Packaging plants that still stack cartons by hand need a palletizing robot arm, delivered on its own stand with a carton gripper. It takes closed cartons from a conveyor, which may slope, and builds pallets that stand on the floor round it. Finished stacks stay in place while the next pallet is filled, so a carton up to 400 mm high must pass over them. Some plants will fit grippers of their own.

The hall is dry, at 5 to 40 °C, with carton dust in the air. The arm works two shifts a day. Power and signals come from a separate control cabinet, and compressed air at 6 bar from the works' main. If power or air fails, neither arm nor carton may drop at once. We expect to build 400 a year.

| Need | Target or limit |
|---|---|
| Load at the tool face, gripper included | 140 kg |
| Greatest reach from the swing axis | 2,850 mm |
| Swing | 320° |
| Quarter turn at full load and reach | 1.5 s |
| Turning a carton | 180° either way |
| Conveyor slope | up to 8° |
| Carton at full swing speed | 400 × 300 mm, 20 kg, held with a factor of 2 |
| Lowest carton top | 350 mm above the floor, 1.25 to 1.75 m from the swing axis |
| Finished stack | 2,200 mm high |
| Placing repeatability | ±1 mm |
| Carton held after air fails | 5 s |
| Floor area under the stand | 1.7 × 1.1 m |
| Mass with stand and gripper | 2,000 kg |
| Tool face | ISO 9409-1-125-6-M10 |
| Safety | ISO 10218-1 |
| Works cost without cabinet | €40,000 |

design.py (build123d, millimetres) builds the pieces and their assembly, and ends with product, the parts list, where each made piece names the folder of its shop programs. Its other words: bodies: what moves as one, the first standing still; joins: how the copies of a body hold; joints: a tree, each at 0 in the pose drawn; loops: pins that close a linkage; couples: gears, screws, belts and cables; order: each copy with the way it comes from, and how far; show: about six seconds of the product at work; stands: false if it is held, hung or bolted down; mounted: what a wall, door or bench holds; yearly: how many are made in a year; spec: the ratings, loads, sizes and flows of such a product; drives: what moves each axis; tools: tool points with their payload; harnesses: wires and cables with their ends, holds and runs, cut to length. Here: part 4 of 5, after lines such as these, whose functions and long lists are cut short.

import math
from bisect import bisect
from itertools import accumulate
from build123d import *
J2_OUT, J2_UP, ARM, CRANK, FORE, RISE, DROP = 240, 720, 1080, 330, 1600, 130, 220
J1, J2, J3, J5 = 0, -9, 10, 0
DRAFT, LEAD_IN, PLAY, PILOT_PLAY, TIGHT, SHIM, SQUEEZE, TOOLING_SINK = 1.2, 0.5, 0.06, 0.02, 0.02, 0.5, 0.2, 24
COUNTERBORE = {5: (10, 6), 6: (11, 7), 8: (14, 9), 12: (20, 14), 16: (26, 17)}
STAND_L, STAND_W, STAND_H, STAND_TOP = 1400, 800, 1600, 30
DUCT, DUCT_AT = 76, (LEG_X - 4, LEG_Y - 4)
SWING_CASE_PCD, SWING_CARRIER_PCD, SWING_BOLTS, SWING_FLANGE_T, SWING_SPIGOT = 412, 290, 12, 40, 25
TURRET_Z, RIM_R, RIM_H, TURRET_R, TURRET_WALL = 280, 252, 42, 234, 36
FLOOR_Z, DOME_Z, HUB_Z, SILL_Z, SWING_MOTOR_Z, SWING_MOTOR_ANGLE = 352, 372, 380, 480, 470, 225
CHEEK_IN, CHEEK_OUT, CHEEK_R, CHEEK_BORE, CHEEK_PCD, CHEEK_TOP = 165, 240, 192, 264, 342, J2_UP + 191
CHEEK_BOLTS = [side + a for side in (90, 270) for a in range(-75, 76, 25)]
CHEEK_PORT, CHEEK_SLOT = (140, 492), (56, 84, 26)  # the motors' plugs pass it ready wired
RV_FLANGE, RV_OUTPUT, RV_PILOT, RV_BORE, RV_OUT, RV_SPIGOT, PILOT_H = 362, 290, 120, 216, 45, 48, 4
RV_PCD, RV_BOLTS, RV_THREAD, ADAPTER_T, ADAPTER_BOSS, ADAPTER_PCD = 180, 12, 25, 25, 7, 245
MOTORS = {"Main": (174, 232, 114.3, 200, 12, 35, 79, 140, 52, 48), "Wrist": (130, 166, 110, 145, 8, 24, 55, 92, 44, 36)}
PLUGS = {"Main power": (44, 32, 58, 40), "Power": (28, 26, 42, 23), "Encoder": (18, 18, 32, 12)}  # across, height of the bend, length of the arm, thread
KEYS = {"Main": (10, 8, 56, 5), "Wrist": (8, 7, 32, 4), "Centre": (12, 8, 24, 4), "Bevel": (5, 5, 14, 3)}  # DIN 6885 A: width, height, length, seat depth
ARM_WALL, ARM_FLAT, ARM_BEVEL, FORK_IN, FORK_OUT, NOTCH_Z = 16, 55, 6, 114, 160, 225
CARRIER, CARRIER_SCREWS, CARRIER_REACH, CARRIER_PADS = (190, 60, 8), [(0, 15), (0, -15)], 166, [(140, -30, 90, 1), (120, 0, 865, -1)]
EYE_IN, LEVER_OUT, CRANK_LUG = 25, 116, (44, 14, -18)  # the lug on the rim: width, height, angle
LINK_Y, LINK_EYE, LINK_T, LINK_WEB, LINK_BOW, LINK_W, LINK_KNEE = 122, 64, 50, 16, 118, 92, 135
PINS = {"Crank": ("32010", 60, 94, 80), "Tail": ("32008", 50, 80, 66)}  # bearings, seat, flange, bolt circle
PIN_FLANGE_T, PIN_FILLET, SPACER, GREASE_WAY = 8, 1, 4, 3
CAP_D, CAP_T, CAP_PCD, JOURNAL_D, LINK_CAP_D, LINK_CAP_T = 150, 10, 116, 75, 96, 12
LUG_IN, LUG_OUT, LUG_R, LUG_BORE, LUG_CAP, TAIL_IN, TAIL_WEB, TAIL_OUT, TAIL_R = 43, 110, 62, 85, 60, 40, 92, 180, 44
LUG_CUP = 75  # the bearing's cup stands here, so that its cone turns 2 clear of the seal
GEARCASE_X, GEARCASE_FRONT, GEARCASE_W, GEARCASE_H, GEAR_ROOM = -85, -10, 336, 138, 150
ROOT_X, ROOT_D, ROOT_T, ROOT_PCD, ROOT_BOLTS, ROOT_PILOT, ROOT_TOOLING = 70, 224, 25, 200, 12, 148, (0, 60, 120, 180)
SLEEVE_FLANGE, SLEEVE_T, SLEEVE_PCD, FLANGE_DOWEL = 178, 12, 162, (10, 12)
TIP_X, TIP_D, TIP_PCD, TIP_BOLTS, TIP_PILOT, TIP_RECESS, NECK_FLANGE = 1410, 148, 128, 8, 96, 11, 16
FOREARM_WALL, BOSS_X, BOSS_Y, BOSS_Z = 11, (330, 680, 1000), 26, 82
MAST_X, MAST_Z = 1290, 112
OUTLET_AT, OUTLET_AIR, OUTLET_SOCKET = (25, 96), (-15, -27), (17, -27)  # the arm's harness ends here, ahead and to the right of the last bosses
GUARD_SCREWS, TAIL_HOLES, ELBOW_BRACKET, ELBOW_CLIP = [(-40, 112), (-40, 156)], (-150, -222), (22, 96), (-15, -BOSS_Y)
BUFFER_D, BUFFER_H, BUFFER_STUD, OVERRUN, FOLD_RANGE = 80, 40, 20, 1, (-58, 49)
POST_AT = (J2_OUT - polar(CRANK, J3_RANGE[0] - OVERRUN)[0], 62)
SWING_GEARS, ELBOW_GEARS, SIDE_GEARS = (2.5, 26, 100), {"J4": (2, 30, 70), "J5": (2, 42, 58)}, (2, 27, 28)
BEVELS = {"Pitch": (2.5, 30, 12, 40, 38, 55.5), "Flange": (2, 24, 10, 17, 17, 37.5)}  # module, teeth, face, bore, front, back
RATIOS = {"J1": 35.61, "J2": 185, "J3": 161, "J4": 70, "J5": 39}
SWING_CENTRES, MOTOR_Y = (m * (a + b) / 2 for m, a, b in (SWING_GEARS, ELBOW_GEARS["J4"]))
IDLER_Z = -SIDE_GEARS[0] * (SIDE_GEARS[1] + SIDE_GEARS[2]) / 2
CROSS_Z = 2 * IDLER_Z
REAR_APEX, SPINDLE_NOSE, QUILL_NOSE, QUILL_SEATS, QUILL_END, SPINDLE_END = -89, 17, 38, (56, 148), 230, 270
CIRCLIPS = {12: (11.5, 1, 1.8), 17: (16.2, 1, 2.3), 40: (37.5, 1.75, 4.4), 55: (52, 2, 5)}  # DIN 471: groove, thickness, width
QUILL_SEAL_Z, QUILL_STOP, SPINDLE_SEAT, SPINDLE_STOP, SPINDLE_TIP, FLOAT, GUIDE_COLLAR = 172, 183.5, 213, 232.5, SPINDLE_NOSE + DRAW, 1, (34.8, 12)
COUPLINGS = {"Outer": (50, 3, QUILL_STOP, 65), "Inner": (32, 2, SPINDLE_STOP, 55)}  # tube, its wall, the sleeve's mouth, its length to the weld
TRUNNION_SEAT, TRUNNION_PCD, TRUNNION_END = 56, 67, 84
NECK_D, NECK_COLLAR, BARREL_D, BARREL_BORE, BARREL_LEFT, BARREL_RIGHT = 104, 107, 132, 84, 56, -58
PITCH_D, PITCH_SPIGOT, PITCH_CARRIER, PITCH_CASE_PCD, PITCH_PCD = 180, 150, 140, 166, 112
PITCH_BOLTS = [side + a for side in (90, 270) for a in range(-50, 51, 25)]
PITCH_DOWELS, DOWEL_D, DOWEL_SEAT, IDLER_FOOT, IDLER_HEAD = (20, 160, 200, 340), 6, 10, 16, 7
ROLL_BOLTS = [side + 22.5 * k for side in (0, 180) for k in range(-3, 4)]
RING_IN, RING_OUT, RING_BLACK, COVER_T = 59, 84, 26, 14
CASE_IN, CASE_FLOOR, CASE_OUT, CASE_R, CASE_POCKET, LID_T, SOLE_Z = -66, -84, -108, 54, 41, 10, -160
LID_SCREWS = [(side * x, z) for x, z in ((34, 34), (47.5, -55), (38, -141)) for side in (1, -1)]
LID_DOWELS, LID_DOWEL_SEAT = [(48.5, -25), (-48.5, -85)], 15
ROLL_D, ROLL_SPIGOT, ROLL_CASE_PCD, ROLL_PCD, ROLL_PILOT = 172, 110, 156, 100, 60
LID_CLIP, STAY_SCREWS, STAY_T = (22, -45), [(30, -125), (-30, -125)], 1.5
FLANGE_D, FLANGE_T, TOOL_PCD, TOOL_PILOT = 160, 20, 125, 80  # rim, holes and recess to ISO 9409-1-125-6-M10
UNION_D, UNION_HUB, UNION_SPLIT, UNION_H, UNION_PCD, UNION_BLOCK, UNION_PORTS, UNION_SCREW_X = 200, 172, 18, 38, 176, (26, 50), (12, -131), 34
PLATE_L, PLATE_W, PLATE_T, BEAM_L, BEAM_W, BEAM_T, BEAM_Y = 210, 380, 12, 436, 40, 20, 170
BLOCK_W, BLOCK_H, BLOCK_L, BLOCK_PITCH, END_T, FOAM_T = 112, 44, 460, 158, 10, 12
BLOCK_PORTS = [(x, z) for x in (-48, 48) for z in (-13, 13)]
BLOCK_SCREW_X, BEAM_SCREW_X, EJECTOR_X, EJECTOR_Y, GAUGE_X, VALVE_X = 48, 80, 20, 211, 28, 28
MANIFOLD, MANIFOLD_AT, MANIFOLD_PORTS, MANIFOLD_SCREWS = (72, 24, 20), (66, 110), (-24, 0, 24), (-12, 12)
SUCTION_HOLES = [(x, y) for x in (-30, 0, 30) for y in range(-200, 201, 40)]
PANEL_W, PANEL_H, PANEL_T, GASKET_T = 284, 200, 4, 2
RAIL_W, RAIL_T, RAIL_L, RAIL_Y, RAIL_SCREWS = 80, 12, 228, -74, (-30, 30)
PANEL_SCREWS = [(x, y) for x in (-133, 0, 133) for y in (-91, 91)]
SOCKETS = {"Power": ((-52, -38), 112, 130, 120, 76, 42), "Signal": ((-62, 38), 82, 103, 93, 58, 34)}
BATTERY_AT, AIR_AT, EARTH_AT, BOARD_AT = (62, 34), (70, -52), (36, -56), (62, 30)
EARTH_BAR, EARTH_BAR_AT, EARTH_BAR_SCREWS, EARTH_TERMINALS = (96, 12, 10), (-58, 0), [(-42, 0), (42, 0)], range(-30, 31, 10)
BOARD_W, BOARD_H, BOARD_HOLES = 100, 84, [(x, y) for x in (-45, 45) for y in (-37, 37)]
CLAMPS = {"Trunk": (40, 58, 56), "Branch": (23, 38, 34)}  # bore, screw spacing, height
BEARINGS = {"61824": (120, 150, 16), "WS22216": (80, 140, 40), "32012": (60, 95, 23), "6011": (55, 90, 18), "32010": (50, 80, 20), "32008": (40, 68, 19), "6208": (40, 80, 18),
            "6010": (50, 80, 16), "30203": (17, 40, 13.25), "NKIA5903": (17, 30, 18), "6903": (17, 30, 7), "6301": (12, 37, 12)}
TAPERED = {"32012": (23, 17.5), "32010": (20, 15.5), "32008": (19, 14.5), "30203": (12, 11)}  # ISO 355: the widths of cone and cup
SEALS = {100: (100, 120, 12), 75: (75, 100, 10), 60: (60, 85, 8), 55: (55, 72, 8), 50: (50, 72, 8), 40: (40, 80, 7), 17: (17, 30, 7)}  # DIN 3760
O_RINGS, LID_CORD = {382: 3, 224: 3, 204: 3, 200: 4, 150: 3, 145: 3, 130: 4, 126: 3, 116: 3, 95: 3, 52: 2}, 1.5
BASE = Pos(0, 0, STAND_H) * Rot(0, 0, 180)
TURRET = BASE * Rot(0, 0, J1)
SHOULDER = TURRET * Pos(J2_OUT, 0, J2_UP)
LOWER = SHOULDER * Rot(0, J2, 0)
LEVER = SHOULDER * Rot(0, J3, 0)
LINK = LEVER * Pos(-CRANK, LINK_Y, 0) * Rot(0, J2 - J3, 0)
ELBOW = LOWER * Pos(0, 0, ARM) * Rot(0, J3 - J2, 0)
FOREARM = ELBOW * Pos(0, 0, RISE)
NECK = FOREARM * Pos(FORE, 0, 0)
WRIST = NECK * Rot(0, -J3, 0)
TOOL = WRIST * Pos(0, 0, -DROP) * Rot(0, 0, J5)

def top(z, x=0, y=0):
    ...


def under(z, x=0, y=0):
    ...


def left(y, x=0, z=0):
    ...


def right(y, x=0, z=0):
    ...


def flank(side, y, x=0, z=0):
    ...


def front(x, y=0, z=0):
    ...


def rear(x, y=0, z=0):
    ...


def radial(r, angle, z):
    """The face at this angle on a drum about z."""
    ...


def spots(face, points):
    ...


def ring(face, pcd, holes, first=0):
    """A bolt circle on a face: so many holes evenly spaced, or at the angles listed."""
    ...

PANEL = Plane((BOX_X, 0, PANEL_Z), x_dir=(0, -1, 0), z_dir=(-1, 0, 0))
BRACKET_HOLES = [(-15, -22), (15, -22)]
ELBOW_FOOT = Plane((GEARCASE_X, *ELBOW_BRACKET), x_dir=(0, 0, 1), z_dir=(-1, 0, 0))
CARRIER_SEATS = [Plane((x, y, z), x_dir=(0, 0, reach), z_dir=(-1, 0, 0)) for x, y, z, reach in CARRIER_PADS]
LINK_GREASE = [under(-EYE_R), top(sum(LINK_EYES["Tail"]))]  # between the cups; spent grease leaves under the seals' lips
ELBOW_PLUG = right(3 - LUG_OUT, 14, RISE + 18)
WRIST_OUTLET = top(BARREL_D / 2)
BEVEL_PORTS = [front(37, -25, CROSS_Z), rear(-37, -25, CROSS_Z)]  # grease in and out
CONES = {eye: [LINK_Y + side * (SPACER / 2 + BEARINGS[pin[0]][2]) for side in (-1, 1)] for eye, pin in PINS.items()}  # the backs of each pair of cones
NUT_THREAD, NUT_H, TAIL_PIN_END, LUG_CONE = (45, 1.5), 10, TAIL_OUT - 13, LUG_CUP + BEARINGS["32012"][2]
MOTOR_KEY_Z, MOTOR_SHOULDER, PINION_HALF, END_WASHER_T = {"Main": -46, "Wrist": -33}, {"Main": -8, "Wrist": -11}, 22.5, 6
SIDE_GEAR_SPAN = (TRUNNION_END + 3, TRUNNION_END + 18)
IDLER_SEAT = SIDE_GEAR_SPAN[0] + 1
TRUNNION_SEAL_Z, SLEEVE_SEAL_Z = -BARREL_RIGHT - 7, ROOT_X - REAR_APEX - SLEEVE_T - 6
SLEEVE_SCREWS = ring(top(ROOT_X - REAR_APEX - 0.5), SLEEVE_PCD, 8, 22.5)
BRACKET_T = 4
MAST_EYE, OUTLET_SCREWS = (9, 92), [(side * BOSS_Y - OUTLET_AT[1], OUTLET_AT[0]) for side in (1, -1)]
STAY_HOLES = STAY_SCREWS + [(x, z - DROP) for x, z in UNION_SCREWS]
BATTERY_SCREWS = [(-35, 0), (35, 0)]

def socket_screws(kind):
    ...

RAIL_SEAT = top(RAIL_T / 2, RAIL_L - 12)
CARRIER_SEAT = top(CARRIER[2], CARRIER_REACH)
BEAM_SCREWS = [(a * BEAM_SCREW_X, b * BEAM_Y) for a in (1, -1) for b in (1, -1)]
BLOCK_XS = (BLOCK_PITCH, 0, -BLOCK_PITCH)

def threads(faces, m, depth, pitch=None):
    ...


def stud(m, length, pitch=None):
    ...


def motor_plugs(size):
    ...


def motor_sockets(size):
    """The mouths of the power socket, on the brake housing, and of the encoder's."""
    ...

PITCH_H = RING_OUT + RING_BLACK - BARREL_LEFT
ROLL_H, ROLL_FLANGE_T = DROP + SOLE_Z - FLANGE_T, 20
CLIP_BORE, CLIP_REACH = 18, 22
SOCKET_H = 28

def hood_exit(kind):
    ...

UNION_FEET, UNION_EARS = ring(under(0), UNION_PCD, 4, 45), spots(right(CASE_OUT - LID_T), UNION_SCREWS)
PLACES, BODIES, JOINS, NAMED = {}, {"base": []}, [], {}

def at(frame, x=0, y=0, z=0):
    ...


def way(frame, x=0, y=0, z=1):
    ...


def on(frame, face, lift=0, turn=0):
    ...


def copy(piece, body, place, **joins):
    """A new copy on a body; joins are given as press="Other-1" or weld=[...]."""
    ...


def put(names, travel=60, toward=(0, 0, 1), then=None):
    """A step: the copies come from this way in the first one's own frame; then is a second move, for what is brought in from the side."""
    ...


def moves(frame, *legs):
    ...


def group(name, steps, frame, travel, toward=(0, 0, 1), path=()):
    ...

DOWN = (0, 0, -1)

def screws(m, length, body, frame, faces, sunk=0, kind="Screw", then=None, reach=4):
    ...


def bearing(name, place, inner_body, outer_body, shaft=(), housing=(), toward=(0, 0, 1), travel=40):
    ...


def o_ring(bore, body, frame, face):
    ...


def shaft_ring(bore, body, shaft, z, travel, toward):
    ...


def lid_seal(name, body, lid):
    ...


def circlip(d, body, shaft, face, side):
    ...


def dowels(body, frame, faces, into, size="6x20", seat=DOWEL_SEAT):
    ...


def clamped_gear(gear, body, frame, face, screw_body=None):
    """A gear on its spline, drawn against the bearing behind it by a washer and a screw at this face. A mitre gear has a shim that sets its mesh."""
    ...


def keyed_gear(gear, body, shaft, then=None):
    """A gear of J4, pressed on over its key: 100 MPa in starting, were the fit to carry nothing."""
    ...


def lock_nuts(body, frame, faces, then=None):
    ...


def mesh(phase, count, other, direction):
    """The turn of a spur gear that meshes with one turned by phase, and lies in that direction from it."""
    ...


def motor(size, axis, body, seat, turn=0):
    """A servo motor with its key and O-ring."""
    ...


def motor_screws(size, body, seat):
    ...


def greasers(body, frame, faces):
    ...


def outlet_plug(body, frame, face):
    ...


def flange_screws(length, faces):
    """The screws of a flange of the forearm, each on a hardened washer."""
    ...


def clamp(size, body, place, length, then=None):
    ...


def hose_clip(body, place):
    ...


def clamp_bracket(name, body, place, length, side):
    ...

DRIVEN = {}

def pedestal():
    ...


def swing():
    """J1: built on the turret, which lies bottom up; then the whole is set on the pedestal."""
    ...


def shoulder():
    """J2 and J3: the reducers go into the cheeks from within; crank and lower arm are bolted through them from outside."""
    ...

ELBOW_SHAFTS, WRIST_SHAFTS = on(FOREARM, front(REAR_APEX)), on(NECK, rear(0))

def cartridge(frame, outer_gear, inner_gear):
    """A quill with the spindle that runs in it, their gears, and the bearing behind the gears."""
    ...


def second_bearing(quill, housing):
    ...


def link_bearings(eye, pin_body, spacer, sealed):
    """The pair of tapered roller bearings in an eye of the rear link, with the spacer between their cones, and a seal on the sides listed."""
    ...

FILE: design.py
def elbow():
    housing, steps = copy("Elbow housing", "forearm", ELBOW), []
    for side in (1, -1):
        steps += put(copy("Lug cap", "forearm", on(ELBOW, flank(side, LUG_CAP)), press=housing)) + bearing("32012", on(ELBOW, flank(side, LUG_CUP)), "lower arm", "forearm", (), housing)
        steps += put(copy("Lip seal 75", "forearm", on(ELBOW, flank(side, LUG_OUT)) * Rot(180, 0, 0), press=housing), 60, DOWN)
    order = group("elbow housing", put(housing) + steps, ELBOW, 260)
    for side in (1, -1):
        ear = on(LOWER, flank(side, FORK_OUT, 0, ARM))
        shim = copy("Journal shim", "lower arm", ear * Pos(0, 0, LUG_CONE - FORK_OUT))
        order += group(f"{'left' if side > 0 else 'right'} journal", put(copy("Elbow journal", "lower arm", ear)) + put(shim, 40, DOWN), ear, 100)
        order += screws(8, 25, "lower arm", ear, ring(top(CAP_T), CAP_PCD, 6), kind="Sunk screw") + put(copy("Grease plug", "lower arm", ear * Pos(0, 0, CAP_T)), 12)
    steps = put(link := copy("Rear link", "rear link", LINK)) + link_bearings("Crank", "crank", "Crank spacer", [-1]) + link_bearings("Tail", "forearm", "Cone spacer", [-1, 1])
    steps += [put(copy("Grease nipple", "rear link", on(LINK, face)), 12)[0] for face in LINK_GREASE]
    order += group("rear link", steps, LINK, 200, (-1, 0, 0))
    pin = on(ELBOW, left(0, -CRANK))
    order += put(copy("Tail pin", "forearm", pin, press=housing), 140, DOWN) + screws(6, 20, "forearm", pin, ring(under(TAIL_IN - PIN_FLANGE_T), PINS["Tail"][3], 4, 45))
    order += put(copy("Tail sleeve", "forearm", pin), 40) + screws(12, 30, "forearm", pin, [top(TAIL_OUT)], kind="Sunk screw")
    pin, cap = on(LEVER, left(0, -CRANK)), on(LINK, left(LINK_EYE / 2))
    order += put(copy("Crank pin", "crank", pin, press="Crank-1"), 140, DOWN) + screws(6, 20, "crank", pin, ring(under(EYE_IN - PIN_FLANGE_T), PINS["Crank"][3], 4, 45))
    order += put(copy("Lock nut", "crank", pin * Pos(0, 0, CONES["Crank"][1])), 20) + put(copy("Link cap", "rear link", cap, press=link), 20)
    order += put(copy("Grease plug", "rear link", cap * Pos(0, 0, LINK_CAP_T)), 12)
    sleeve = copy("Bearing sleeve", "forearm", ELBOW_SHAFTS)
    gears, quill = cartridge(ELBOW_SHAFTS, "Pitch wheel", "Flange wheel")
    gears += put(sleeve, 240) + second_bearing(quill, sleeve) + shaft_ring(145, "forearm", sleeve, SLEEVE_SEAL_Z, 140, DOWN)
    order += group("elbow gears", gears, ELBOW_SHAFTS, 180) + screws(5, 16, "forearm", ELBOW_SHAFTS, SLEEVE_SCREWS, COUNTERBORE[5][1])
    order += clamp_bracket("Elbow", "forearm", on(ELBOW, ELBOW_FOOT), 40, -1)
    for axis, side, gear in (("J4", 1, "Motor pinion"), ("J5", -1, "Flange pinion")):
        seat, rotor, turn = on(FOREARM, rear(GEARCASE_X, side * MOTOR_Y)), f"{axis} rotor", 180 / ELBOW_GEARS[axis][1]
        shaft = seat * Rot(0, 0, turn)
        drive = motor("Wrist", axis, "forearm", seat, turn)
        pinion = copy(gear, rotor, shaft * Pos(0, 0, MOTOR_SHOULDER["Wrist"] - PINION_HALF) * Rot(90 + 90 * side, 0, 0))
        end = under(MOTOR_SHOULDER["Wrist"] - 2 * PINION_HALF)
        drive += put(pinion, 60, (0, 0, side)) + put(copy("End washer", rotor, on(shaft, end)), 10) + screws(8, 20, rotor, shaft, [end], -END_WASHER_T, "Sunk screw")
        order += group(f"{axis} motor", drive, seat, 75) + motor_screws("Wrist", "forearm", seat)
    return order + greasers("forearm", ELBOW, [top(RISE + 102, x) for x in (-50, 20)]) + outlet_plug("forearm", ELBOW, ELBOW_PLUG)


def forearm():
    order = []
    for kind, body in (("Inner", "J5 shaft"), ("Outer", "J4 shaft")):
        mouth, length = COUPLINGS[kind][2:]
        tube = copy(f"{kind} drive tube", body, ELBOW_SHAFTS * Pos(0, 0, mouth + length))
        ends = [put(copy(f"{kind} coupling", body, frame * Pos(0, 0, mouth), weld=tube), 20, DOWN)[0] for frame in (ELBOW_SHAFTS, WRIST_SHAFTS)]  # TIG welds
        order += group(f"{kind} drive shaft", put(tube) + ends, ELBOW_SHAFTS, 60 if kind == "Inner" else 1320)
    order += dowels("forearm", FOREARM, [front(ROOT_X, 0, -ROOT_PCD / 2)], "Elbow housing-1", "10x24", FLANGE_DOWEL[1])
    order += put(copy("Forearm", "forearm", FOREARM), 1400, (1, 0, 0))
    order += dowels("forearm", FOREARM, [front(TIP_X, 0, TIP_PCD / 2)], "Forearm-1", "10x24", FLANGE_DOWEL[1])
    order += flange_screws(45, ring(front(ROOT_X + ROOT_T), ROOT_PCD, ROOT_BOLTS, 15))
    order += put(copy("Guide ring", "forearm", on(FOREARM, front(TIP_X - TIP_RECESS)), press="Forearm-1"), 40)
    for boss in [on(ELBOW, top(RISE + 102, *ELBOW_CLIP)), *(on(FOREARM, top(BOSS_Z, x, -BOSS_Y)) for x in BOSS_X[:-1])]:
        order += hose_clip("forearm", boss)
    outlet = FOREARM * Plane((BOSS_X[-1] + OUTLET_AT[0], -OUTLET_AT[1], BOSS_Z + BRACKET_T), x_dir=(0, -1, 0), z_dir=(-1, 0, 0)).location
    steps = put(copy("Outlet bracket", "forearm", outlet))
    for port, nut, place in (("Air bulkhead", "Bulkhead nut", OUTLET_AIR), ("Tool socket", "Socket nut", OUTLET_SOCKET)):
        steps += put(copy(port, "forearm", on(outlet, under(0, *place))), 30) + put(copy(nut, "forearm", on(outlet, top(BRACKET_T, *place))), 30)
    order += group("tool outlet", steps, FOREARM, 60) + screws(6, 14, "forearm", outlet, [left(0, x, z) for x, z in OUTLET_SCREWS])
    mast = FOREARM * Pos(MAST_X, -BRACKET_HOLES[0][1], MAST_Z)
    order += put(copy("Hose mast", "forearm", mast), 20) + screws(6, 14, "forearm", mast, spots(top(BRACKET_T), BRACKET_HOLES))
    eye = on(mast, right(-BRACKET_T, *MAST_EYE), 0, 180 - 25)
    return order + put(copy("Hose clip", "forearm", eye), 20) + screws(6, 16, "forearm", eye, [top(2)]) + lock_nuts("forearm", eye, [under(0)])


PITCH_INPUT = on(NECK, left(0), 0, 180 / BEVELS["Pitch"][1])
UPPER_TURN = 180 / BEVELS["Flange"][1] - J3
IDLER_TURN = mesh(UPPER_TURN, SIDE_GEARS[1], SIDE_GEARS[2], -90)
LOWER_TURN = mesh(IDLER_TURN, SIDE_GEARS[2], SIDE_GEARS[1], -90)
UPPER_SHAFT, IDLER, LOWER_SHAFT = (on(WRIST, right(0, 0, z), 0, turn) for z, turn in ((0, UPPER_TURN), (IDLER_Z, IDLER_TURN), (CROSS_Z, LOWER_TURN)))
FLANGE_INPUT = on(WRIST, under(CROSS_Z), 0, 180 / BEVELS["Flange"][1] - LOWER_TURN)


def cross_shaft(body, frame, holder_body, holder):
    """A trunnion with its cross shaft and bevel gear, screwed in from the right. The taper bearings stand back to back, preloaded by the shim between them."""
    trunnion, shaft, width = copy("Trunnion", holder_body, holder), copy("Cross shaft", body, frame), BEARINGS["30203"][2]
    steps = put(trunnion) + put(shaft, 90) + bearing("30203", on(frame, under(QUILL_NOSE + width)), body, holder_body, shaft, trunnion)
    steps += put(copy("Shim 17", body, frame * Pos(0, 0, TRUNNION_END - TAPERED["30203"][0] - SHIM)), 40)
    steps += bearing("30203", frame * Pos(0, 0, TRUNNION_END - width), body, holder_body, shaft, trunnion)
    steps += clamped_gear("Flange bevel gear", body, frame, under(SPINDLE_NOSE)) + shaft_ring(52, holder_body, trunnion, TRUNNION_SEAL_Z, 50, DOWN)
    return group(body, steps, holder, 110) + screws(4, 12, holder_body, holder, ring(top(6 - BARREL_RIGHT), TRUNNION_PCD, 4, 45), kind="Sunk screw")


def wrist():
    housing, body = copy("Wrist housing", "forearm", NECK), copy("Pitch body", "pitch", WRIST)
    gears, quill = cartridge(WRIST_SHAFTS, "Pitch bevel gear", "Flange bevel gear")
    steps = put(housing) + group("wrist gears", gears, WRIST_SHAFTS, 360, DOWN)
    steps += second_bearing(quill, housing)
    steps += put(copy("Sealing cap", "forearm", on(NECK, front(BARREL_BORE / 2 + 1)), press=housing), 40) + put(body, 200, DOWN)
    steps += dowels("forearm", NECK, ring(left(BARREL_LEFT), PITCH_PCD, PITCH_DOWELS), housing) + dowels("pitch", WRIST, ring(left(RING_OUT), PITCH_CASE_PCD, 4), body)
    for link, frame, port in (("forearm", NECK, WRIST_OUTLET), *(("pitch", WRIST, port) for port in BEVEL_PORTS)):
        steps += put(copy("Grease plug", link, on(frame, port, -0.5)), 12)
    case, carrier = on(WRIST, left(BARREL_LEFT)), on(NECK, left(BARREL_LEFT))
    unit = put([copy("Pitch reducer case", "pitch", case), copy("Pitch reducer carrier", "forearm", carrier), shaft := copy("Pitch reducer input", "J4 input", PITCH_INPUT)])
    unit += o_ring(126, "forearm", carrier, under(0)) + o_ring(150, "pitch", case, top(PITCH_H))
    unit += keyed_gear("Pitch bevel gear", "J4 input", shaft, *moves(PITCH_INPUT, (0, 0, -30)))
    steps += group("pitch reducer", unit, case, 80) + screws(8, 60, "forearm", carrier, ring(top(PITCH_H), PITCH_PCD, PITCH_BOLTS), COUNTERBORE[8][1])
    cover = case * Pos(0, 0, PITCH_H)
    steps += put(copy("Wrist cover", "pitch", cover), 20) + screws(6, 45, "pitch", cover, ring(top(COVER_T), PITCH_CASE_PCD, 12, 15), COUNTERBORE[6][1])
    steps += put(copy("Grease plug", "pitch", cover * Pos(0, 0, COVER_T)), 12)
    steps += cross_shaft("upper cross shaft", UPPER_SHAFT, "forearm", on(NECK, right(0)))
    steps += bearing("6010", on(WRIST, right(CASE_IN)), "forearm", "pitch", "Trunnion-1", body, travel=50)
    steps += cross_shaft("lower cross shaft", LOWER_SHAFT, "pitch", on(WRIST, right(0, 0, CROSS_Z)))
    for gear_body, shaft_body, frame in (("upper side gear", "upper cross shaft", UPPER_SHAFT), ("lower cross shaft", "lower cross shaft", LOWER_SHAFT)):
        steps += clamped_gear("Side gear", gear_body, frame, top(SIDE_GEAR_SPAN[1]), shaft_body)
    steps += put(pin := copy("Idler pin", "pitch", IDLER, press=body), 50)
    idler = put(gear := copy("Idler gear", "idler", IDLER)) + bearing("6301", IDLER * Pos(0, 0, IDLER_SEAT), "pitch", "idler", (), gear, DOWN)
    steps += group("idler", idler, IDLER, 40) + circlip(12, "pitch", pin, IDLER_SEAT + BEARINGS["6301"][2], 1)
    steps += dowels("pitch", WRIST, spots(right(CASE_OUT), LID_DOWELS), body, seat=LID_DOWEL_SEAT)
    lid = on(WRIST, right(CASE_OUT))
    steps += lid_seal("Side cover seal", "pitch", lid)
    steps += put(copy("Side cover", "pitch", lid), 20) + screws(5, 16, "pitch", lid, spots(top(LID_T), LID_SCREWS), COUNTERBORE[5][1])
    steps += put(copy("Grease plug", "pitch", lid * Pos(0, 0, LID_T)), 12)
    sole = on(WRIST, under(SOLE_Z))
    unit = put([copy("Flange reducer case", "pitch", sole), copy("Flange reducer carrier", "tool", on(TOOL, under(DROP + SOLE_Z))), copy("Flange reducer input", "J5 input", FLANGE_INPUT)])
    unit += o_ring(116, "pitch", sole, under(0)) + clamped_gear("Flange bevel gear", "J5 input", FLANGE_INPUT, under(SPINDLE_NOSE))
    steps += group("flange reducer", unit, sole, 60) + screws(6, 25, "pitch", sole, ring(top(ROLL_FLANGE_T), ROLL_CASE_PCD, ROLL_BOLTS), COUNTERBORE[6][1])
    steps += put(copy("Tool flange", "tool", TOOL), 20, DOWN) + screws(8, 25, "tool", TOOL, ring(under(0), ROLL_PCD, 12, 15), COUNTERBORE[8][1])
    return group("wrist", steps, NECK, 120, (1, 0, 0)) + flange_screws(40, ring(front(TIP_X + NECK_FLANGE), TIP_PCD, TIP_BOLTS, 22.5))


BLOCK_TOP = -PLATE_T - BEAM_T


def gripper():
    steps = put(plate := copy("Gripper plate", "tool", TOOL)) + put(copy("Dowel 10x24", "tool", TOOL * Pos(TOOL_PCD / 2, 0, -PLATE_T), press=plate))
    for name, side in (("Air manifold", 1), ("Junction box", -1)):
        place = TOOL * Pos(side * MANIFOLD_AT[0], MANIFOLD_AT[1])
        steps += put(copy(name, "tool", place), 20) + screws(5, 25, "tool", place, [top(MANIFOLD[2], x) for x in MANIFOLD_SCREWS], COUNTERBORE[5][1])
    steps += put([copy("Union rotor", "tool", TOOL), copy("Union stator", "pitch", WRIST * Pos(0, 0, -DROP))], 40) + screws(6, 25, "tool", TOOL, UNION_FEET, -PLATE_T)
    order = group("gripper plate", steps, TOOL, 60, DOWN) + screws(10, 30, "tool", TOOL, ring(under(-PLATE_T), TOOL_PCD, 6, 30))
    lid = on(WRIST, right(CASE_OUT - LID_T))
    order += put(copy("Torque stay", "pitch", lid), 30) + screws(6, 10, "pitch", lid, spots(top(STAY_T), STAY_HOLES)) + hose_clip("pitch", on(lid, top(0, *LID_CLIP), 0, -90))
    steps = put([copy("Gripper beam", "tool", TOOL * Pos(0, side * BEAM_Y, -PLATE_T)) for side in (1, -1)])
    for n, x in enumerate(BLOCK_XS):
        place = TOOL * Pos(x, 0, BLOCK_TOP - BLOCK_H / 2)
        port = lambda across: place * Pos(across, EJECTOR_Y, BLOCK_H / 2)
        block = put(name := copy("Suction block", "tool", place))
        for side in (1, -1):
            end = on(place, flank(side, BLOCK_L / 2), 0, 90 + 90 * side)
            block += lid_seal("End cap seal", "tool", end)
            block += put(copy("End cap", "tool", end), 20) + screws(5, 16, "tool", end, spots(top(END_T), BLOCK_PORTS), COUNTERBORE[5][1], "Bright screw")
        block += put([copy("Cell valve", "tool", on(place, face)) for face in spots(under(-BLOCK_H / 2), SUCTION_HOLES)], 14)
        block += put(copy("Foam pad", "tool", place * Pos(0, 0, -BLOCK_H / 2 - FOAM_T), glue=name), 20, DOWN)
        block += put(copy("Grease plug", "tool", port(-GAUGE_X)), 12) if n > 0 else []
        block += put(copy("Ejector", "tool", port(EJECTOR_X) * Rot(0, 0, 180 * (n > 0))), 20)
        block += put(copy("Vacuum gauge", "tool", port(-GAUGE_X)), 12) if n == 0 else []
        steps += group(f"suction block {n + 1}", block, place, 120, DOWN)
        steps += screws(6, 20, "tool", TOOL, [top(-PLATE_T, x + a * BLOCK_SCREW_X, b * BEAM_Y) for a in (1, -1) for b in (1, -1)], 10)
    return order + group("suction blocks", steps, TOOL, 120, DOWN) + screws(10, 30, "tool", TOOL, spots(top(0), BEAM_SCREWS))


PLATE = on(BASE, PANEL, (1 - SQUEEZE) * GASKET_T)
RAIL = PLATE * Plane((0, RAIL_Y, 0), x_dir=DOWN, z_dir=(0, 1, 0)).location
BOARD = on(PLATE, under(0, *BOARD_AT), 10)
EARTH_LUGS = on(PLATE, under(0, *EARTH_AT)), on(PLATE, top(PANEL_T + 5, *EARTH_AT))
HOUSINGS, PLUGGED = {"Power": ("Power socket", "Power hood"), "Signal": ("Panel socket", "Hood")}, {}
CARRIER_WAYS = [(0, 0, 10), (-170, 0, 0), (0, 0, 300), (300, 0, 100)], [(0, 0, 10), (-165, 5, 45), (0, 0, 400)]
PLUG_TURNS = {"J1": 0, "J2": -135, "J3": -45, "J4": 180, "J5": 0}


def electrics():
    face = PLATE * Pos(0, 0, PANEL_T)
    steps = put(copy("Connector plate", "base", PLATE))
    for kind, (place, *_) in SOCKETS.items():
        steps += put(copy(HOUSINGS[kind][0], "base", face * Pos(*place)), 30) + screws(4, 8, "base", face * Pos(*place), spots(top(4), socket_screws(kind)))
    bar = on(PLATE, under(0, *EARTH_BAR_AT))
    steps += put(copy("Earth bar", "base", bar), 20) + screws(4, 8, "base", bar, spots(top(4), EARTH_BAR_SCREWS))
    steps += put([copy("Standoff", "base", BOARD * Pos(x, y, -10)) for x, y in BOARD_HOLES], 10)
    steps += put(copy("Encoder board", "base", BOARD), 20) + screws(3, 6, "base", BOARD, spots(top(1.6), BOARD_HOLES))
    steps += put(copy("Battery box", "base", face * Pos(*BATTERY_AT)), 20) + screws(4, 8, "base", face * Pos(*BATTERY_AT), spots(top(4), BATTERY_SCREWS))
    steps += put(copy("Air bulkhead", "base", face * Pos(*AIR_AT)), 30) + put(copy("Bulkhead nut", "base", on(PLATE, under(0, *AIR_AT))), 30)
    steps += put(copy("Earth stud", "base", face * Pos(*EARTH_AT)), 30)
    for lug in EARTH_LUGS:
        steps += put(copy("Toothed washer", "base", lug * Pos(0, 0, 1)), 20) + put(copy("Nut M6", "base", lug * Pos(0, 0, 3)), 20)
    steps += put(copy("Clamp rail", "base", RAIL), 40, (1, 0, 0)) + screws(6, 20, "base", face, [top(0, x, RAIL_Y) for x in RAIL_SCREWS])
    steps += clamp("Trunk", "base", on(RAIL, RAIL_SEAT), 60)
    order = put(copy("Panel gasket", "base", on(BASE, PANEL)), 20)
    for side in (1, -1):
        order += put(copy("Cheek grommet", "turret", on(TURRET, flank(side, TURRET_R, *CHEEK_PORT)), press="Turret-1"), 40)
    for n, seat in enumerate(on(LOWER, pad) for pad in CARRIER_SEATS):
        unit = put(copy("Clamp carrier", "lower arm", seat)) + clamp("Branch", "lower arm", on(seat, CARRIER_SEAT), 35)
        order += group(f"arm clamp {n + 1}", unit, seat, 0, path=CARRIER_WAYS[n]) + screws(6, 20, "lower arm", seat, spots(top(CARRIER[2]), CARRIER_SCREWS))
    for axis, (size, body, seat, *_) in DRIVEN.items():
        PLUGGED[axis] = [copy(f"{kind} plug", body, on(seat, mouth, 0, PLUG_TURNS[axis])) for kind, mouth in zip(motor_plugs(size), motor_sockets(size))]
        order += [put(plug, 10, then=moves(TURRET, (-110, -115, 60))[0] if axis == "J1" else None)[0] for plug in PLUGGED[axis]]
    guard = on(ELBOW, right(-GEARCASE_W / 2))
    order += put(copy("Motor guard", "forearm", guard)) + screws(6, 14, "forearm", guard, spots(top(BRACKET_T), GUARD_SCREWS))
    order += group("connector plate", steps, PLATE, RAIL_L + 30)
    order += put([copy("Toothed washer", "base", face * Pos(*place)) for place in PANEL_SCREWS], 20)  # they cut the paint and earth the base
    order += screws(6, 16, "base", face, spots(top(2), PANEL_SCREWS))
    for kind, (socket, hood) in HOUSINGS.items():
        order += put(copy(hood, "base", face * Pos(*SOCKETS[kind][0], SOCKET_H), press=f"{socket}-1"), 20)  # plugged in and latched by the socket's lever
    return order + put(copy("Duct grommet", "base", BASE * Pos(*DUCT_AT), press="Top plate-1"), 40)


ORDER = pedestal() + swing() + shoulder() + elbow() + forearm() + wrist() + gripper() + electrics()


# ======== Wiring ========
MOTOR_CORES = {"U": "brown", "V": "black", "PE": "green-yellow", "BRAKE+": "red", "BRAKE-": "blue", "W": "grey"}  # power plugs, 5 + PE: 3 is the leading earth contact
ENCODER_CORES = {"+5V": "red 0.5 mm2", "GND": "black 0.5 mm2", "VBAT": "brown", "BAT0": "white", "{}_D+": "green", "{}_D-": "yellow", "SCREEN": "grey"}
TOOL_CORES = {"+24V": "brown", "COM": "blue", "VAC1": "white", "VAC2": "green", "VAC3": "pink", "SHUT1": "yellow", "SHUT2": "black", "SHUT3": "grey", "BLOW": "red"}
MOTOR_CABLES = {"Main": (6, 7, 18.2, 6), "Wrist": (1, 6.8, 4.9, 1.5)}  # mm2, diameter, amps at 1.65 N m/A, mm2 of the earth wire and in the supply cable
POWER_NETS = [f"{axis}_{core}" for cores in ("UVW", ("BRAKE+", "BRAKE-")) for axis in RATIOS for core in cores]
# The power socket's frame has six places: three modules of 3 x 40 A, three of 6 x 16 A; its last terminal is the frame's leading earth contact.
CONTACTS = {"Power": [(14.7 * (k - 2.5), y) for k in range(3) for y in (-10, 0, 10)] + [(14.7 * (k - 2.5) + x, y) for k in range(3, 6) for x in (-3.3, 3.3) for y in (-8, 0, 8)] + [(51, 0)],
            "Signal": [(6 * (k // 4 - 4.5), 6 * (k % 4 - 1.5)) for k in range(40)]}
EARTH_PIN = str(len(CONTACTS["Power"]))
INLET_NETS = ["+5V_IN", "GND", *(f"{axis}_D{sign}" for axis in RATIOS for sign in "+-")]
HOSE, FORWARD = {"kind": "black PU hose 10x7", "d": 10}, (1, 0, 0)


def end(piece, by, frame, out=(0, 0, 1), **more):
    return {"on": piece, "by": by, "at": at(frame), "out": way(frame, *out), **more}


def held(name):
    size = name.split()[0]
    middle = (0, 0, CLAMPS[size][2] / 2) if size in CLAMPS else (0, -CLIP_REACH, CLIP_BORE / 2 + 2.5)
    return {"by": name, "at": at(NAMED[name], *middle), "along": way(NAMED[name], *FORWARD)}


def led(frame, *points):
    return [at(frame, *p) for p in points]


def motor_cores(axis):
    """Net, terminal of the power socket, pin of the motor's plug, colour, amps."""
    amps = MOTOR_CABLES[DRIVEN[axis][0]][2]
    return [[f"{axis}_{core}", str(POWER_NETS.index(f"{axis}_{core}") + 1), str(pin), colour, amps if core in "UVW" else 0.5] for pin, (core, colour) in enumerate(MOTOR_CORES.items(), 1) if core != "PE"]


def motor_cables(axis):
    """A main motor's phases are three single cores, which bend on 53 and bear 285 degrees of twist a metre. The brake has a cable of its own."""
    size, ends = DRIVEN[axis][0], {"from": "power", "to": f"{axis} Power"}
    (area, d, *_), (u, v, *brake, w) = MOTOR_CABLES[size], motor_cores(axis)
    cables = [{"kind": f"{len(cores)}x{area} screened robot cable 600 V", "d": d, **ends, "cores": cores} for cores in ([[u], [v], [w]] if size == "Main" else [[u, v, w]])]
    return cables + [{"kind": "2x0.5 robot cable", "d": 5, **ends, "cores": brake}]


def terminals(piece, frame, points, **more):
    return end(piece, "screw", frame, pins={str(k): at(frame, *p) for k, p in enumerate(points, 1)}, **more)


def tool_cable(start, stop, first=1):
    return {"kind": "9x0.25 robot cable", "d": 6.6, "from": start, "to": stop, "cores": [[net, str(first + k), str(1 + k), colour, 0.4] for k, (net, colour) in enumerate(TOOL_CORES.items())]}

def arm_harness():
    """From the connector plate through the J1 pipe and the lower arm to the five motors, and to the outlet on the forearm. It is finished and tested on the bench."""
    behind = lambda place, depth: on(PLATE, under(PANEL_T - depth, *place))
    ends = {"power": terminals("Power socket-1", behind(SOCKETS["Power"][0], 12), CONTACTS["Power"], amps=40),
            "signal": terminals("Panel socket-1", behind(SOCKETS["Signal"][0], 12), CONTACTS["Signal"]),
            "bar": terminals("Earth bar-1", NAMED["Earth bar-1"] * Pos(0, 0, EARTH_BAR[2]), [(x, 0) for x in EARTH_TERMINALS]),
            "air": end("Air bulkhead-2", "fitting", behind(AIR_AT, 22)),
            "earth": end("Earth stud-1", "ring M6", EARTH_LUGS[0], (-0.5, -1, 0), row=way(EARTH_LUGS[0]), after="Earth stud-1"),
            "inlet": {"board": "Encoder board-1", "ref": "J6"},
            "tool air": end("Air bulkhead-1", "fitting", on(NAMED["Air bulkhead-1"], under(-22))),
            "tool": end("Tool socket-1", "lead", on(NAMED["Tool socket-1"], under(-16)))}
    holds = {"base": held("Trunk clamp-2") | {"after": "Trunk clamp-2"}, "turret": held("Trunk clamp-1"), "arm foot": held("Branch clamp-2"), "arm head": held("Branch clamp-3"),
             "elbow": held("Branch clamp-1"), **{f"clip {n}": held(f"Hose clip-{n}") for n in range(1, 4)}}
    runs = [{"via": ["power", 255, "base"], "cover": "ties"}, ["signal", 280, "base"], {"via": ["bar", 260, "base"], "cover": "ties"}, ["air", 255, "base"], {"via": ["signal", 140, "inlet"], "cover": "twisted"},
            {"via": ["base", 1280, *led(BASE, (-150, -15, 66), (-60, -115, 46), (70, -135, 36), (155, -25, 36), (120, 90, 38), (30, 80, 62), (0, 10, 130), (0, 0, 200), (-5, -8, 320), (5, -18, 420)), "turret"], "cover": "braid"},
            {"via": ["turret", 640, *led(SHOULDER, (-60, -32, 10)), "arm foot", 450, "arm head", 545, *led(LOWER, (45, 0, 920), (-20, 0, 1040)), "elbow"], "cover": "grey braid"},
            {"via": ["elbow", 370, *led(ELBOW, (-185, 0, 160), (-120, -25, 240)), "clip 1", 348, "clip 2", 352, "clip 3"], "cover": "spiral"}, ["clip 3", 330, "tool air"], ["clip 3", 340, "tool"]]
    wires = [[net, f"signal.{pin}", f"inlet.{pin}", f"0.75 mm2 {'red' if pin == 1 else 'black'}" if pin < 3 else f"0.25 mm2 {'green' if pin % 2 else 'yellow'}", 0.75 if pin < 3 else 0.02] for pin, net in enumerate(INLET_NETS, 1)]
    cables = [{**HOSE, "from": "air", "to": "tool air"}, tool_cable("signal", "tool", len(INLET_NETS) + 1)]
    for n, (axis, (size, _, _, _, brake, encoder, _)) in enumerate(DRIVEN.items(), 1):
        for name, kind, plug, part, pins in zip(("Power", "Encoder"), motor_plugs(size), PLUGGED[axis], (brake, encoder), (6, 8)):
            _, height, arm, thread = PLUGS[kind]
            ends[f"{axis} {name}"] = end(part, f"M{thread} {pins}", NAMED[plug] * Pos(arm, 0, height), FORWARD, drawn=plug, keyed="by the branch's length")
        ends[f"{axis} board"] = {"board": "Encoder board-1", "ref": f"J{n}", "keyed": "by a numbered sleeve"}
        wires.append(["PE", f"bar.{n}", f"{axis} Power.3", f"{MOTOR_CABLES[size][3]} mm2 flex green-yellow"])
        cables += [*motor_cables(axis),
                   {"kind": "6x0.25 screened robot cable, twisted pairs", "d": 6.4, "from": f"{axis} board", "to": f"{axis} Encoder",
                    "cores": [[net.format(axis), str(pin), str(pin), colour, 0.15 if pin < 3 else 0.02] for pin, (net, colour) in enumerate(ENCODER_CORES.items(), 1)]}]
        runs.append([f"{axis} board", (260, 265, 265, 265, 280)[n - 1], "base"])
    wires.append(["PE", "bar.7", "earth.1", "6 mm2 flex green-yellow"])
    x, z = CHEEK_PORT
    branch = lambda *via: {"via": ["turret", *via], "cover": "braid"}
    runs += [["bar", 160, "earth"],
             branch(215, *led(TURRET, (48, -50, 590)), "J1 Power"), ["turret", 275, *led(TURRET, (42, -45, 600), (28, -110, 672)), "J1 Encoder"],
             branch(455, *led(TURRET, (60, -85, 562), (100, -160, 525), (x, -TURRET_R, z + 10), (170, -315, 540)), "J2 Power"),
             ["turret", 505, *led(TURRET, (55, -70, 545), (100, -150, 505), (x, -TURRET_R, z - 12), (165, -340, 530)), "J2 Encoder"],
             branch(505, *led(TURRET, (55, 30, 562), (95, 130, 515), (x, TURRET_R, z + 10), (170, 315, 540)), "J3 Power"),
             ["turret", 555, *led(TURRET, (50, 15, 545), (95, 120, 490), (x, TURRET_R, z - 12), (165, 340, 530)), "J3 Encoder"]]
    for axis, side in (("J4", 1), ("J5", -1)):
        runs += [{"via": ["elbow", 235 - 5 * side, *led(ELBOW, (-195, side * 8, 175)), f"{axis} Power"], "cover": "braid"}, ["elbow", 225, *led(ELBOW, (-222, side * 14, 165)), f"{axis} Encoder"]]
    return {"name": "Arm", "after": "Encoder plug-5", "ends": ends, "holds": holds, "runs": runs, "wires": wires, "cables": cables}


def wrist_harness():
    """From the outlet over the mast and across J4 to the rotary union. It wears first, and unplugs at both ends."""
    port = lambda side: NAMED["Union stator-1"] * Pos(side * UNION_PORTS[0], UNION_PORTS[1], UNION_BLOCK[1])
    ends = {"air": end("Air bulkhead-1", "fitting", NAMED["Air bulkhead-1"] * Pos(0, 0, 20)), "socket": end("Tool socket-1", "M12 12", NAMED["Tool socket-1"] * Pos(0, 0, 14)),
            "union air": end("Union stator-1", "fitting", port(1)), "union": end("Union stator-1", "M12 12", port(-1))}
    runs = [["air", 350, *led(ELBOW, (1110, -75, 250), (1200, -20, 375)), "mast"], ["socket", 330, *led(ELBOW, (1135, -100, 250), (1210, -25, 370)), "mast"],
            {"via": ["mast", 495, *led(NECK, (-140, -60, 190), (-10, -130, 60)), "cover"], "cover": "ties"}, ["cover", 130, "union air"], ["cover", 90, "union"]]
    cables = [{**HOSE, "kind": "white PU hose 10x7", "from": "air", "to": "union air"}, tool_cable("socket", "union")]
    return {"name": "Wrist", "ends": ends, "holds": {"mast": held("Hose clip-4"), "cover": held("Hose clip-5")}, "runs": runs, "cables": cables}


def line(name, start, stop, run, holds=None, **carried):
    """A harness of one cable, hose or wire."""
    content = carried if "wires" in carried else {"cables": [{**carried, "from": "a", "to": "b"}]}
    return {"name": name, "ends": {"a": start, "b": stop}, "holds": holds or {}, "runs": [["a", *run, "b"]], **content}


def battery_lead():
    box = end("Battery box-1", "lead", on(PLATE, under(PANEL_T - 8, BATTERY_AT[0], BATTERY_AT[1] - 56)))
    wires = [["BAT+", "a.1", "b.1", "AWG24 red", 0.01], ["BAT0", "a.2", "b.2", "AWG24 black", 0.01]]
    return line("Battery lead", box, {"board": "Encoder board-1", "ref": "BT1"}, [55], wires=wires) | {"after": "Earth stud-1"}


def earth_link():
    frame = end("Power socket-1", "screw", on(PLATE, under(PANEL_T - 12, *SOCKETS["Power"][0])) * Pos(*CONTACTS["Power"][-1]))
    bar = end("Earth bar-1", "screw", NAMED["Earth bar-1"] * Pos(EARTH_TERMINALS[5], 0, EARTH_BAR[2]))
    return line("Earth link", frame, bar, [100], wires=[["PE", "a.1", "b.1", "6 mm2 flex green-yellow"]]) | {"after": "Earth stud-1"}


def gripper_lines():
    outlet = lambda name, x: on(NAMED[name], left(MANIFOLD[1] / 2, x, MANIFOLD[2] / 2))
    rotor = lambda by, angle: end("Union rotor-1", by, on(TOOL, radial(UNION_D / 2, angle, UNION_SPLIT / 2)))
    inlet = lambda name, by, angle: end(name, by, on(NAMED[name], radial(MANIFOLD[0] / 2, angle, MANIFOLD[2] / 2)))
    lines = [line("Manifold hose", rotor("fitting", 0), inlet("Air manifold-1", "fitting", 0), [200], **HOSE),
             line("Junction lead", rotor("lead", 180), inlet("Junction box-1", "M12 12", 180), [220], **tool_cable("a", "b"))]
    for n, (x, hose, lead) in enumerate(zip(MANIFOLD_PORTS[::-1], (160, 135, 245), (315, 105, 125)), 1):
        ejector = f"Ejector-{n}"
        lines.append(line(f"Ejector hose {n}", end("Air manifold-1", "fitting", outlet("Air manifold-1", x)), end(ejector, "fitting", NAMED[ejector] * Pos(0, 0, 58)), [hose], kind="white PU hose 6x4", d=6))
        cores = [["+24V", "1", "1", "brown", 0.03], [f"SHUT{n}", "2", "2", "white", 0.05], ["COM", "3", "3", "blue", 0.13], [f"VAC{n}", "4", "4", "black", 0.01], ["BLOW", "5", "5", "grey", 0.05]]
        socket = end("Junction box-1", "M8 5", outlet("Junction box-1", x), keyed="by a numbered sleeve")
        lines.append(line(f"Ejector lead {n}", socket, end(ejector, "lead", NAMED[ejector] * Pos(VALVE_X, 0, 42)), [lead], kind="5x0.14 cable", d=4.2, cores=cores))
    return lines


def supply_lines():
    """Power, signals and earth go down the near leg to the floor duct; their crimped contacts pass the grommet, and are then clipped into the hoods. The air hose is fixed along the rail and the leg."""
    x, y = DUCT_AT
    hoods = {kind: end(f"{socket}-1", f"heavy-duty {len(CONTACTS[kind])}", NAMED[f"{hood}-1"] * Pos(*hood_exit(kind)), (-1, 0, 0), drawn=f"{hood}-1", fitted_in_place=True) for kind, (socket, hood) in HOUSINGS.items()}
    duct = lambda dx, dy: {"by": "open", "at": at(BASE, x + dx, y + dy, 30 - STAND_H), "out": (0, 0, 1)}
    tape = lambda piece, place, along=FORWARD: {"by": "tape", "on": piece, "at": at(BASE, *place), "along": along}  # ties on adhesive mounts
    lying = lambda across, d, last: {"t1": tape("Top plate-1", (-230, across, d / 2)), "t2": tape("Top plate-1", (last, across, d / 2))}
    power = [[net, pin, pin, f"black {0.75 if 'BRAKE' in net else MOTOR_CABLES[size][3]} mm2", amps] for axis, (size, *_) in DRIVEN.items() for net, pin, _, _, amps in motor_cores(axis)]
    power.append(["PE", EARTH_PIN, EARTH_PIN, "green-yellow 6 mm2", 0])
    signals = [[net, str(pin), str(pin), *(("white 2.5 mm2", 0.75) if pin < 3 else ("white", 0.1))] for pin, net in enumerate([*INLET_NETS, *TOOL_CORES], 1)]
    face = STAND_W / 2 + HOSE["d"] / 2
    tapes = {"t1": tape("Top rail-1", (-100, face, -90)), "t2": tape("Top rail-1", (400, face, -80)), **{f"t{n}": tape("Leg-1", (615, face, z), DOWN) for n, z in enumerate((-260, -800, -1400), 3)}}
    return [line("Power cable", hoods["Power"] | {"amps": 40, "mm2": 6}, duct(20, -22), [395, "t1", 401, "t2", 2150, *led(BASE, (500, 330, 105), (x, y - 14, -20), (x + 20, y - 24, -350))], lying(320, 28, 170), kind="26x1.5 screened hybrid servo cable 600 V", d=28, cores=power),
            line("Signal cable", hoods["Signal"], duct(20, 26), [430, "t1", 601, "t2", 1860, *led(BASE, (560, 355, 65), (x, y + 18, -20), (x + 20, y + 28, -350))], lying(346, 14, 370), kind="21x0.5 screened cable, twisted pairs", d=14, cores=signals),
            line("Earth lead", end("Earth stud-1", "ring M6", EARTH_LUGS[1], (-0.5, -1, 0), row=way(EARTH_LUGS[1]), after="Earth stud-1"), duct(-20, 10),
                 [520, *led(BASE, (-450, 120, 4), (-400, 320, 4)), "t1", 714, "t2", 1760, *led(BASE, (590, 362, 40), (x - 20, y + 10, -20))], lying(366, 5, 480), wires=[["PE", "a.1", "b.1", "6 mm2 green-yellow"]]),
            line("Air supply", end("Air bulkhead-2", "fitting", on(PLATE, top(PANEL_T + 20, *AIR_AT))), {"by": "open", "at": at(BASE, 615, face + 150, 6 - STAND_H), "out": way(BASE, 0, -1, 0)},
                 [235, "t0", 640, *led(BASE, (-500, 330, 10), (-380, 420, -5), (-250, 412, -80)), "t1", 503, "t2", 355, *led(BASE, (570, face, -85)), "t3", 541, "t4", 601, "t5", 285],
                 {"t0": tape("Top plate-1", (-560, 90, 5), (0, 1, 0)), **tapes}, **HOSE)]


# ======== The pieces' materials and the bought parts' names ========
IRON, CAST_AL, BAR_AL, MILD, GEAR_STEEL, SHAFT_STEEL = "ductile iron", "aluminium A356", "aluminium 6061-T6", "mild steel S235", "case-hardening steel 16MnCr5", "alloy steel 42CrMo4"
YELLOW, BLACK, GREY, DARK = "#f0c814 paint", "#242426 paint", "#9a9b9a paint", "blackened steel"
MADE = [(MILD, GREY, "Leg, Top rail, Top bearer, Long brace, Short brace, Foot plate, Top plate, Hose mast"),
        (IRON, BLACK, "Base"),
        (IRON, YELLOW, "Turret, Lower arm, Crank, Rear link, Elbow housing"),
        (CAST_AL, YELLOW, "Forearm, Wrist housing, Pitch body"),
        (BAR_AL, YELLOW, "Wrist cover, Side cover"),
        (BAR_AL, "aluminium", "Bearing sleeve, Gripper plate, Gripper beam"),
        (BAR_AL, "#2346a8 paint", "End cap"),
        ("aluminium 6063-T6", "#2b2a30 paint", "Suction block"),
        (GEAR_STEEL, "steel", "Centre gear, Swing pinion, Motor pinion, Flange pinion, Pitch wheel, Flange wheel, Side gear, Idler gear, Outer coupling, Inner coupling"),
        (SHAFT_STEEL, "steel", "Crank stub, Quill, Spindle, Cross shaft, Trunnion, Cone spacer, Crank spacer, Stub spacer, Idler pin"),
        ("stainless spring steel 301", "stainless steel", "Journal shim, Torque stay"),
        ("acetal (POM)", "white plastic", "Guide ring, Glide plate"),
        (SHAFT_STEEL, DARK, "Crank pin, Tail pin, Tail sleeve, Elbow journal, Tool flange, End washer, Gear washer"),
        ("steel C45", DARK, "Motor adapter, Link cap, Pinion washer, Stop post"),
        ("structural steel S355", "steel", "Cable pipe, Outer drive tube, Inner drive tube"),
        (MILD, "zinc steel", "Turret bracket, Elbow bracket, Outlet bracket, Clamp rail, Clamp carrier"),
        (MILD, YELLOW, "Motor guard, Index plate"),
        (MILD, BLACK, "Connector plate"),
        ("foam", "#332f36 rubber", "Foam pad"),
        ("rubber EPDM", "black rubber", "Panel gasket"),
        ("FR4", "green plastic", "Encoder board")]
SERVOS = {"Main": "AC servo motor 400 V, 30 N m and 18.2 A at stall, 5.5 kW continuous, 100 N m and 61 A peak, 4000 rpm, with shaft seal, 35 N m brake and absolute encoder",
          "Wrist": "AC servo motor 400 V, 8 N m and 4.9 A at stall, 2.5 kW continuous, 32 N m and 20 A peak, 4000 rpm, with shaft seal, 8 N m brake and absolute encoder"}
SERVO_GRAMS = {"Main": (16000, 6000, 6000, 700), "Wrist": (5300, 1900, 2000, 400)}
SWING_UNIT, SHOULDER_UNIT = "hollow cycloidal reducer, size 320C, 35.61:1, with main bearings", "cycloidal reducer, size 500N, 185:1 (J2) or 161:1 (J3), with main bearings"
PITCH_UNIT, FLANGE_UNIT = "cycloidal reducer, 180 mm, 70:1 at the case, with main bearings", "cycloidal reducer, 172 mm, 39:1, with main bearings"
UNION_UNIT = "through-bore rotary union with slip ring, bore 160, outside 200, on its own bearing: one air way of 10 bar for hose of 10, and 12 rings of 24 V 2 A with M12 inlet and lead"
EJECTOR_UNIT = "compact vacuum ejector, 6 bar, 65 l/min of suction, 85 % vacuum, M16 port, for hose of 6, with non-return valve, normally open supply valve and blow-off valve of 24 V, vacuum switch and lead"


def bought(name, finish="steel", grams=None, material="steel", **more):
    return {"bought": name, "finish": finish, "material": material, **({"grams": grams} if grams else {}), **more}


def pieces():
    table = {name: {"folder": name.lower().replace(" ", "_"), "material": material, "finish": finish} for material, finish, names in MADE for name in names.split(", ")}
    table["Crank pin"]["threads"] = [{"male": True, "d": NUT_THREAD[0], "pitch": NUT_THREAD[1], "from": (0, 0, CONES["Crank"][1] + NUT_H + 2), "to": (0, 0, CONES["Crank"][1])}]
    table["Stop post"]["threads"] = [stud(16, BUFFER_STUD)[0] | {"from": (0, 0, -4)}]
    table["Turret"]["threads"] = threads([top(HUB_Z, *POST_AT)], 16, BUFFER_STUD + 4)
    for size, name in SERVOS.items():
        for part, finish, grams in zip(("stator", "rotor", "brake", "encoder"), ("black paint", "steel", "black paint", "#c8202c plastic"), SERVO_GRAMS[size]):
            table[f"{size} motor {part}"] = bought(name, finish, grams)
        table[f"{size} motor rotor"]["threads"] = threads([under(-MOTORS[size][6])], 8, 20)
        for part, mouth, plug in zip(("brake", "encoder"), motor_sockets(size), motor_plugs(size)):
            table[f"{size} motor {part}"]["threads"] = threads([mouth], PLUGS[plug][3], 10, 1)
    for name, size in BEARINGS.items():
        kind = {"3": "tapered roller bearing", "N": "combined needle and angular ball bearing", "6": "sealed ball bearing", "W": "sealed spherical roller bearing"}[name[0]]
        clearance = "" if name.startswith("3") else " C3"
        table |= {f"Bearing {name} {part}": bought(f"{kind} {name}{clearance}, {size[0]} x {size[1]} x {size[2]}") for part in ("inner", "outer")}
    table |= {f"Lip seal {d}": bought(f"shaft seal DIN 3760 {d} x {outside} x {width}", "black rubber", material="rubber NBR") for d, outside, width in SEALS.values()}
    table |= {f"O-ring {d}": bought(f"ORING {d}x{cord}", "black rubber", material="rubber NBR") for d, cord in O_RINGS.items()}
    table |= {f"{name} key": bought(f"parallel key DIN 6885 A {w} x {h} x {length}") for name, (w, h, length, _) in KEYS.items()}
    table |= {f"Circlip {d}": bought(f"circlip DIN 471 {d} x {size[1]}", DARK, material="spring steel", flexible=True) for d, size in CIRCLIPS.items()}
    # Black cap screws are of class 12.9. Screws and plugs are set with an anaerobic compound that locks and seals their threads
    standards = {"Screw": ("ISO4762", DARK), "Bright screw": ("ISO4762", "stainless steel"), "Sunk screw": ("ISO10642", DARK), "Bolt": ("ISO4017", DARK)}
    for name in PLACES:
        kind, _, size = name.rpartition(" ")
        if kind in standards:
            table[name] = {"bought": f"{standards[kind][0]} {size}", "finish": standards[kind][1]}
    return table | {
        "Swing reducer case": bought(SWING_UNIT, "black paint", 30000),
        "Swing reducer carrier": bought(SWING_UNIT, "black paint", 48000, threads=threads(ring(under(0), SWING_CARRIER_PCD, SWING_BOLTS), 16, 30)),
        "Swing reducer input": bought(SWING_UNIT, grams=3000),
        "Shoulder reducer case": bought(SHOULDER_UNIT, "black paint", 22000, threads=threads(ring(top(0), CHEEK_PCD, CHEEK_BOLTS), 12, 30) + threads(ring(top(RV_SPIGOT), ADAPTER_PCD, 6), 6, 16)),
        "Shoulder reducer carrier": bought(SHOULDER_UNIT, DARK, 25000),
        "Shoulder reducer input": bought(SHOULDER_UNIT, grams=1000),
        "Pitch reducer case": bought(PITCH_UNIT, "black paint", 2500),
        "Pitch reducer carrier": bought(PITCH_UNIT, grams=5300),
        "Pitch reducer input": bought(PITCH_UNIT, grams=700),
        "Flange reducer case": bought(FLANGE_UNIT, "black paint", 2700),
        "Flange reducer carrier": bought(FLANGE_UNIT, DARK, 3500, threads=threads(ring(top(ROLL_H), ROLL_PCD, 12, 15), 8, 18)),
        "Flange reducer input": bought(FLANGE_UNIT, grams=450, threads=threads([under(SPINDLE_TIP)], 6, 13)),
        "Pitch bevel gear": bought("hardened and lapped mitre gear, module 2.5, 30 teeth"),
        "Flange bevel gear": bought("hardened and lapped mitre gear, module 2, 24 teeth, with splined bore 17 x 0.5 x 32"),
        "Sealing cap": bought("rubber-coated sealing cap 80 x 8", YELLOW, material="rubber NBR"),
        "Lug cap": bought("rubber-coated sealing cap 85 x 8", "black rubber", material="rubber NBR"),
        "Side cover seal": bought("NBR O-ring of 154 x 1.5, laid in an oblong groove", "black rubber", material="rubber NBR"),
        "End cap seal": bought("NBR O-ring of 70 x 1.5, laid in an oblong groove", "black rubber", material="rubber NBR"),
        "Shim 40": bought("shim ring DIN 988 40 x 50 x 0.5"),
        "Shim 17": bought("shim ring DIN 988 17 x 24 x 0.5"),
        "Lock nut M6": {"bought": "ISO7040 M6"},
        "Dowel 6x20": {"bought": "ISO2338 6x20"},
        "Lock nut": bought("self-locking shaft nut KM9 M45x1.5", threads=[{"male": False, "d": NUT_THREAD[0], "pitch": NUT_THREAD[1], "from": (0, 0, 0), "to": (0, 0, NUT_H)}]),
        "Toothed washer": bought("toothed lock washer DIN 6798 for M6"),
        "Nut M6": {"bought": "ISO4032 M6"},
        "Washer M10": {"bought": "ISO7089 M10", "finish": DARK},  # 300 HV
        "Washer M20": {"bought": "ISO7089 M20"},
        "Dowel 12x40": {"bought": "ISO2338 12x40"},
        "Diamond pin": bought("hardened and ground diamond dowel pin 12 x 40, shank r6, head g6"),
        "Dowel 10x24": {"bought": "ISO2338 10x24"},
        "Grease plug": {"bought": "ISO4026 M8x8", "finish": DARK},
        "Level plug": {"bought": "ISO4026 M16x16", "finish": DARK},
        "Grease nipple": bought("grease nipple DIN 71412 A M8", "zinc steel", threads=stud(8, 6)),
        "Buffer": bought("solid polyurethane buffer 80 x 40, 90 Shore A, 1.2 kJ at half its height, on a steel plate with M12 stud", "black plastic", 380, "TPU", threads=stud(12, BUFFER_STUD)),
        "Trunk clamp": bought("two-part cable clamp with rubber liner, large", "black plastic", material="PA6"),
        "Branch clamp": bought("two-part cable clamp with rubber liner, small", "black plastic", material="PA6"),
        "Hose clip": bought("rubber-lined P-clip for M6", "zinc steel"),
        "Duct grommet": bought("edge grommet for a hole of 76", "#c8642c rubber", material="rubber EPDM"),
        "Cheek grommet": bought("edge grommet for a slot of 56 x 84", "black rubber", material="rubber EPDM"),
        "Pipe grommet": bought("edge grommet for a hole of 86", "black rubber", material="rubber EPDM"),
        "Power socket": bought("heavy-duty bulkhead socket, size 24B, 500 V, frame of six modules: three of 3 x 40 A, three of 6 x 16 A, and leading earth contact", "#77797c paint", 380, "aluminium"),
        "Power hood": bought("heavy-duty EMC hood plug, size 24B, high, side entry, with a gland that grips the cable's screen", "#3c3d40 paint", 480, "aluminium"),
        "Panel socket": bought("heavy-duty bulkhead socket, size 16B, 250 V, insert of 40 x 10 A", "#77797c paint", 260, "aluminium"),
        "Hood": bought("heavy-duty EMC hood plug, size 16B, side entry, with a gland that grips the cable's screen", "#3c3d40 paint", 300, "aluminium"),
        "Earth bar": bought("earth bar with seven screw terminals for 1.5 to 10 mm2, and clips for cable screens", "brass", material="brass"),
        "Tool socket": bought("M12 panel socket, 12 pins, M16 body, moulded on its cable", grams=25, threads=stud(16, 16, 1.5)),
        "Socket nut": bought("thin lock nut M16x1.5", threads=threads([top(4)], 16, 4, 1.5)),
        "Main power plug": bought("angled M40 power plug, 5 + PE, screened, 630 V 70 A", "black paint", 380, "zinc", threads=stud(40, 8, 1)),
        "Power plug": bought("angled M23 power plug, 5 + PE, screened, 630 V 30 A", "black paint", 120, "zinc", threads=stud(23, 8, 1)),
        "Encoder plug": bought("angled M12 plug, 8 pins, screened", "black plastic", 30, "PA6", threads=stud(12, 8, 1)),
        "Battery box": bought("battery box with lid and four 1.5 V C cells, 6 V", "black plastic", 380, "ABS"),
        "Air bulkhead": bought("push-in bulkhead union for hose of 10, M20", "brass", material="brass", threads=stud(20, 22)),
        "Bulkhead nut": bought("thin bulkhead nut M20", "brass", material="brass", threads=threads([top(6)], 20, 6)),
        "Earth stud": bought("double-ended earth stud M6", "brass", material="brass", threads=stud(6, 16) + [stud(6, 13)[0] | {"from": (0, 0, 5), "to": (0, 0, 18)}]),
        "Standoff": bought("hexagon spacer M3 x 10, male and female", "brass", material="brass", threads=stud(3, PANEL_T) + threads([top(10)], 3, 7)),
        "Air manifold": bought("air manifold, one push-in port of 10 and three of 6", "aluminium", 90, "aluminium"),
        "Junction box": bought("passive junction box 24 V, one M12 inlet and three M8 outlets", "black plastic", 70, "PA6"),
        "Union rotor": bought(UNION_UNIT, "black paint", 900, "aluminium", threads=threads(UNION_FEET, 6, 15)),
        "Union stator": bought(UNION_UNIT, "black paint", 900, "aluminium", threads=threads(UNION_EARS, 6, 12)),
        "Cell valve": bought("screw-in ball check valve M5 for area grippers: shuts at 1.5 l/min, and then passes 0.2", "brass", material="brass", threads=stud(5, 10)),
        "Ejector": bought(EJECTOR_UNIT, "brass", 95, "aluminium", threads=stud(16, 10)),
        "Vacuum gauge": bought("vacuum gauge 40 mm", "white plastic", 70, "ABS", threads=stud(8, 8)),
    }


def hinge(name, fixed, moves, frame, axis=(0, 0, 1), limits=None, drawn=0, **more):
    return {"name": name, "type": "hinge", "on": fixed, "moves": moves, "at": at(frame), "axis": way(frame, *axis), **({"range": [v - drawn for v in limits]} if limits else {}), **more}


def couple(follows, drive, ratio, follower, driver, **more):
    return {"follows": follows, "drive": drive, "ratio": ratio, "between": [follower, driver], **more}


def drive(axis, rated, peak, speed, **more):
    return {"joint": axis, "by": [DRIVEN[axis][3], DRIVEN[axis][-1]], "rated": rated, "peak": peak, "speed": speed, "brake": True, **more}
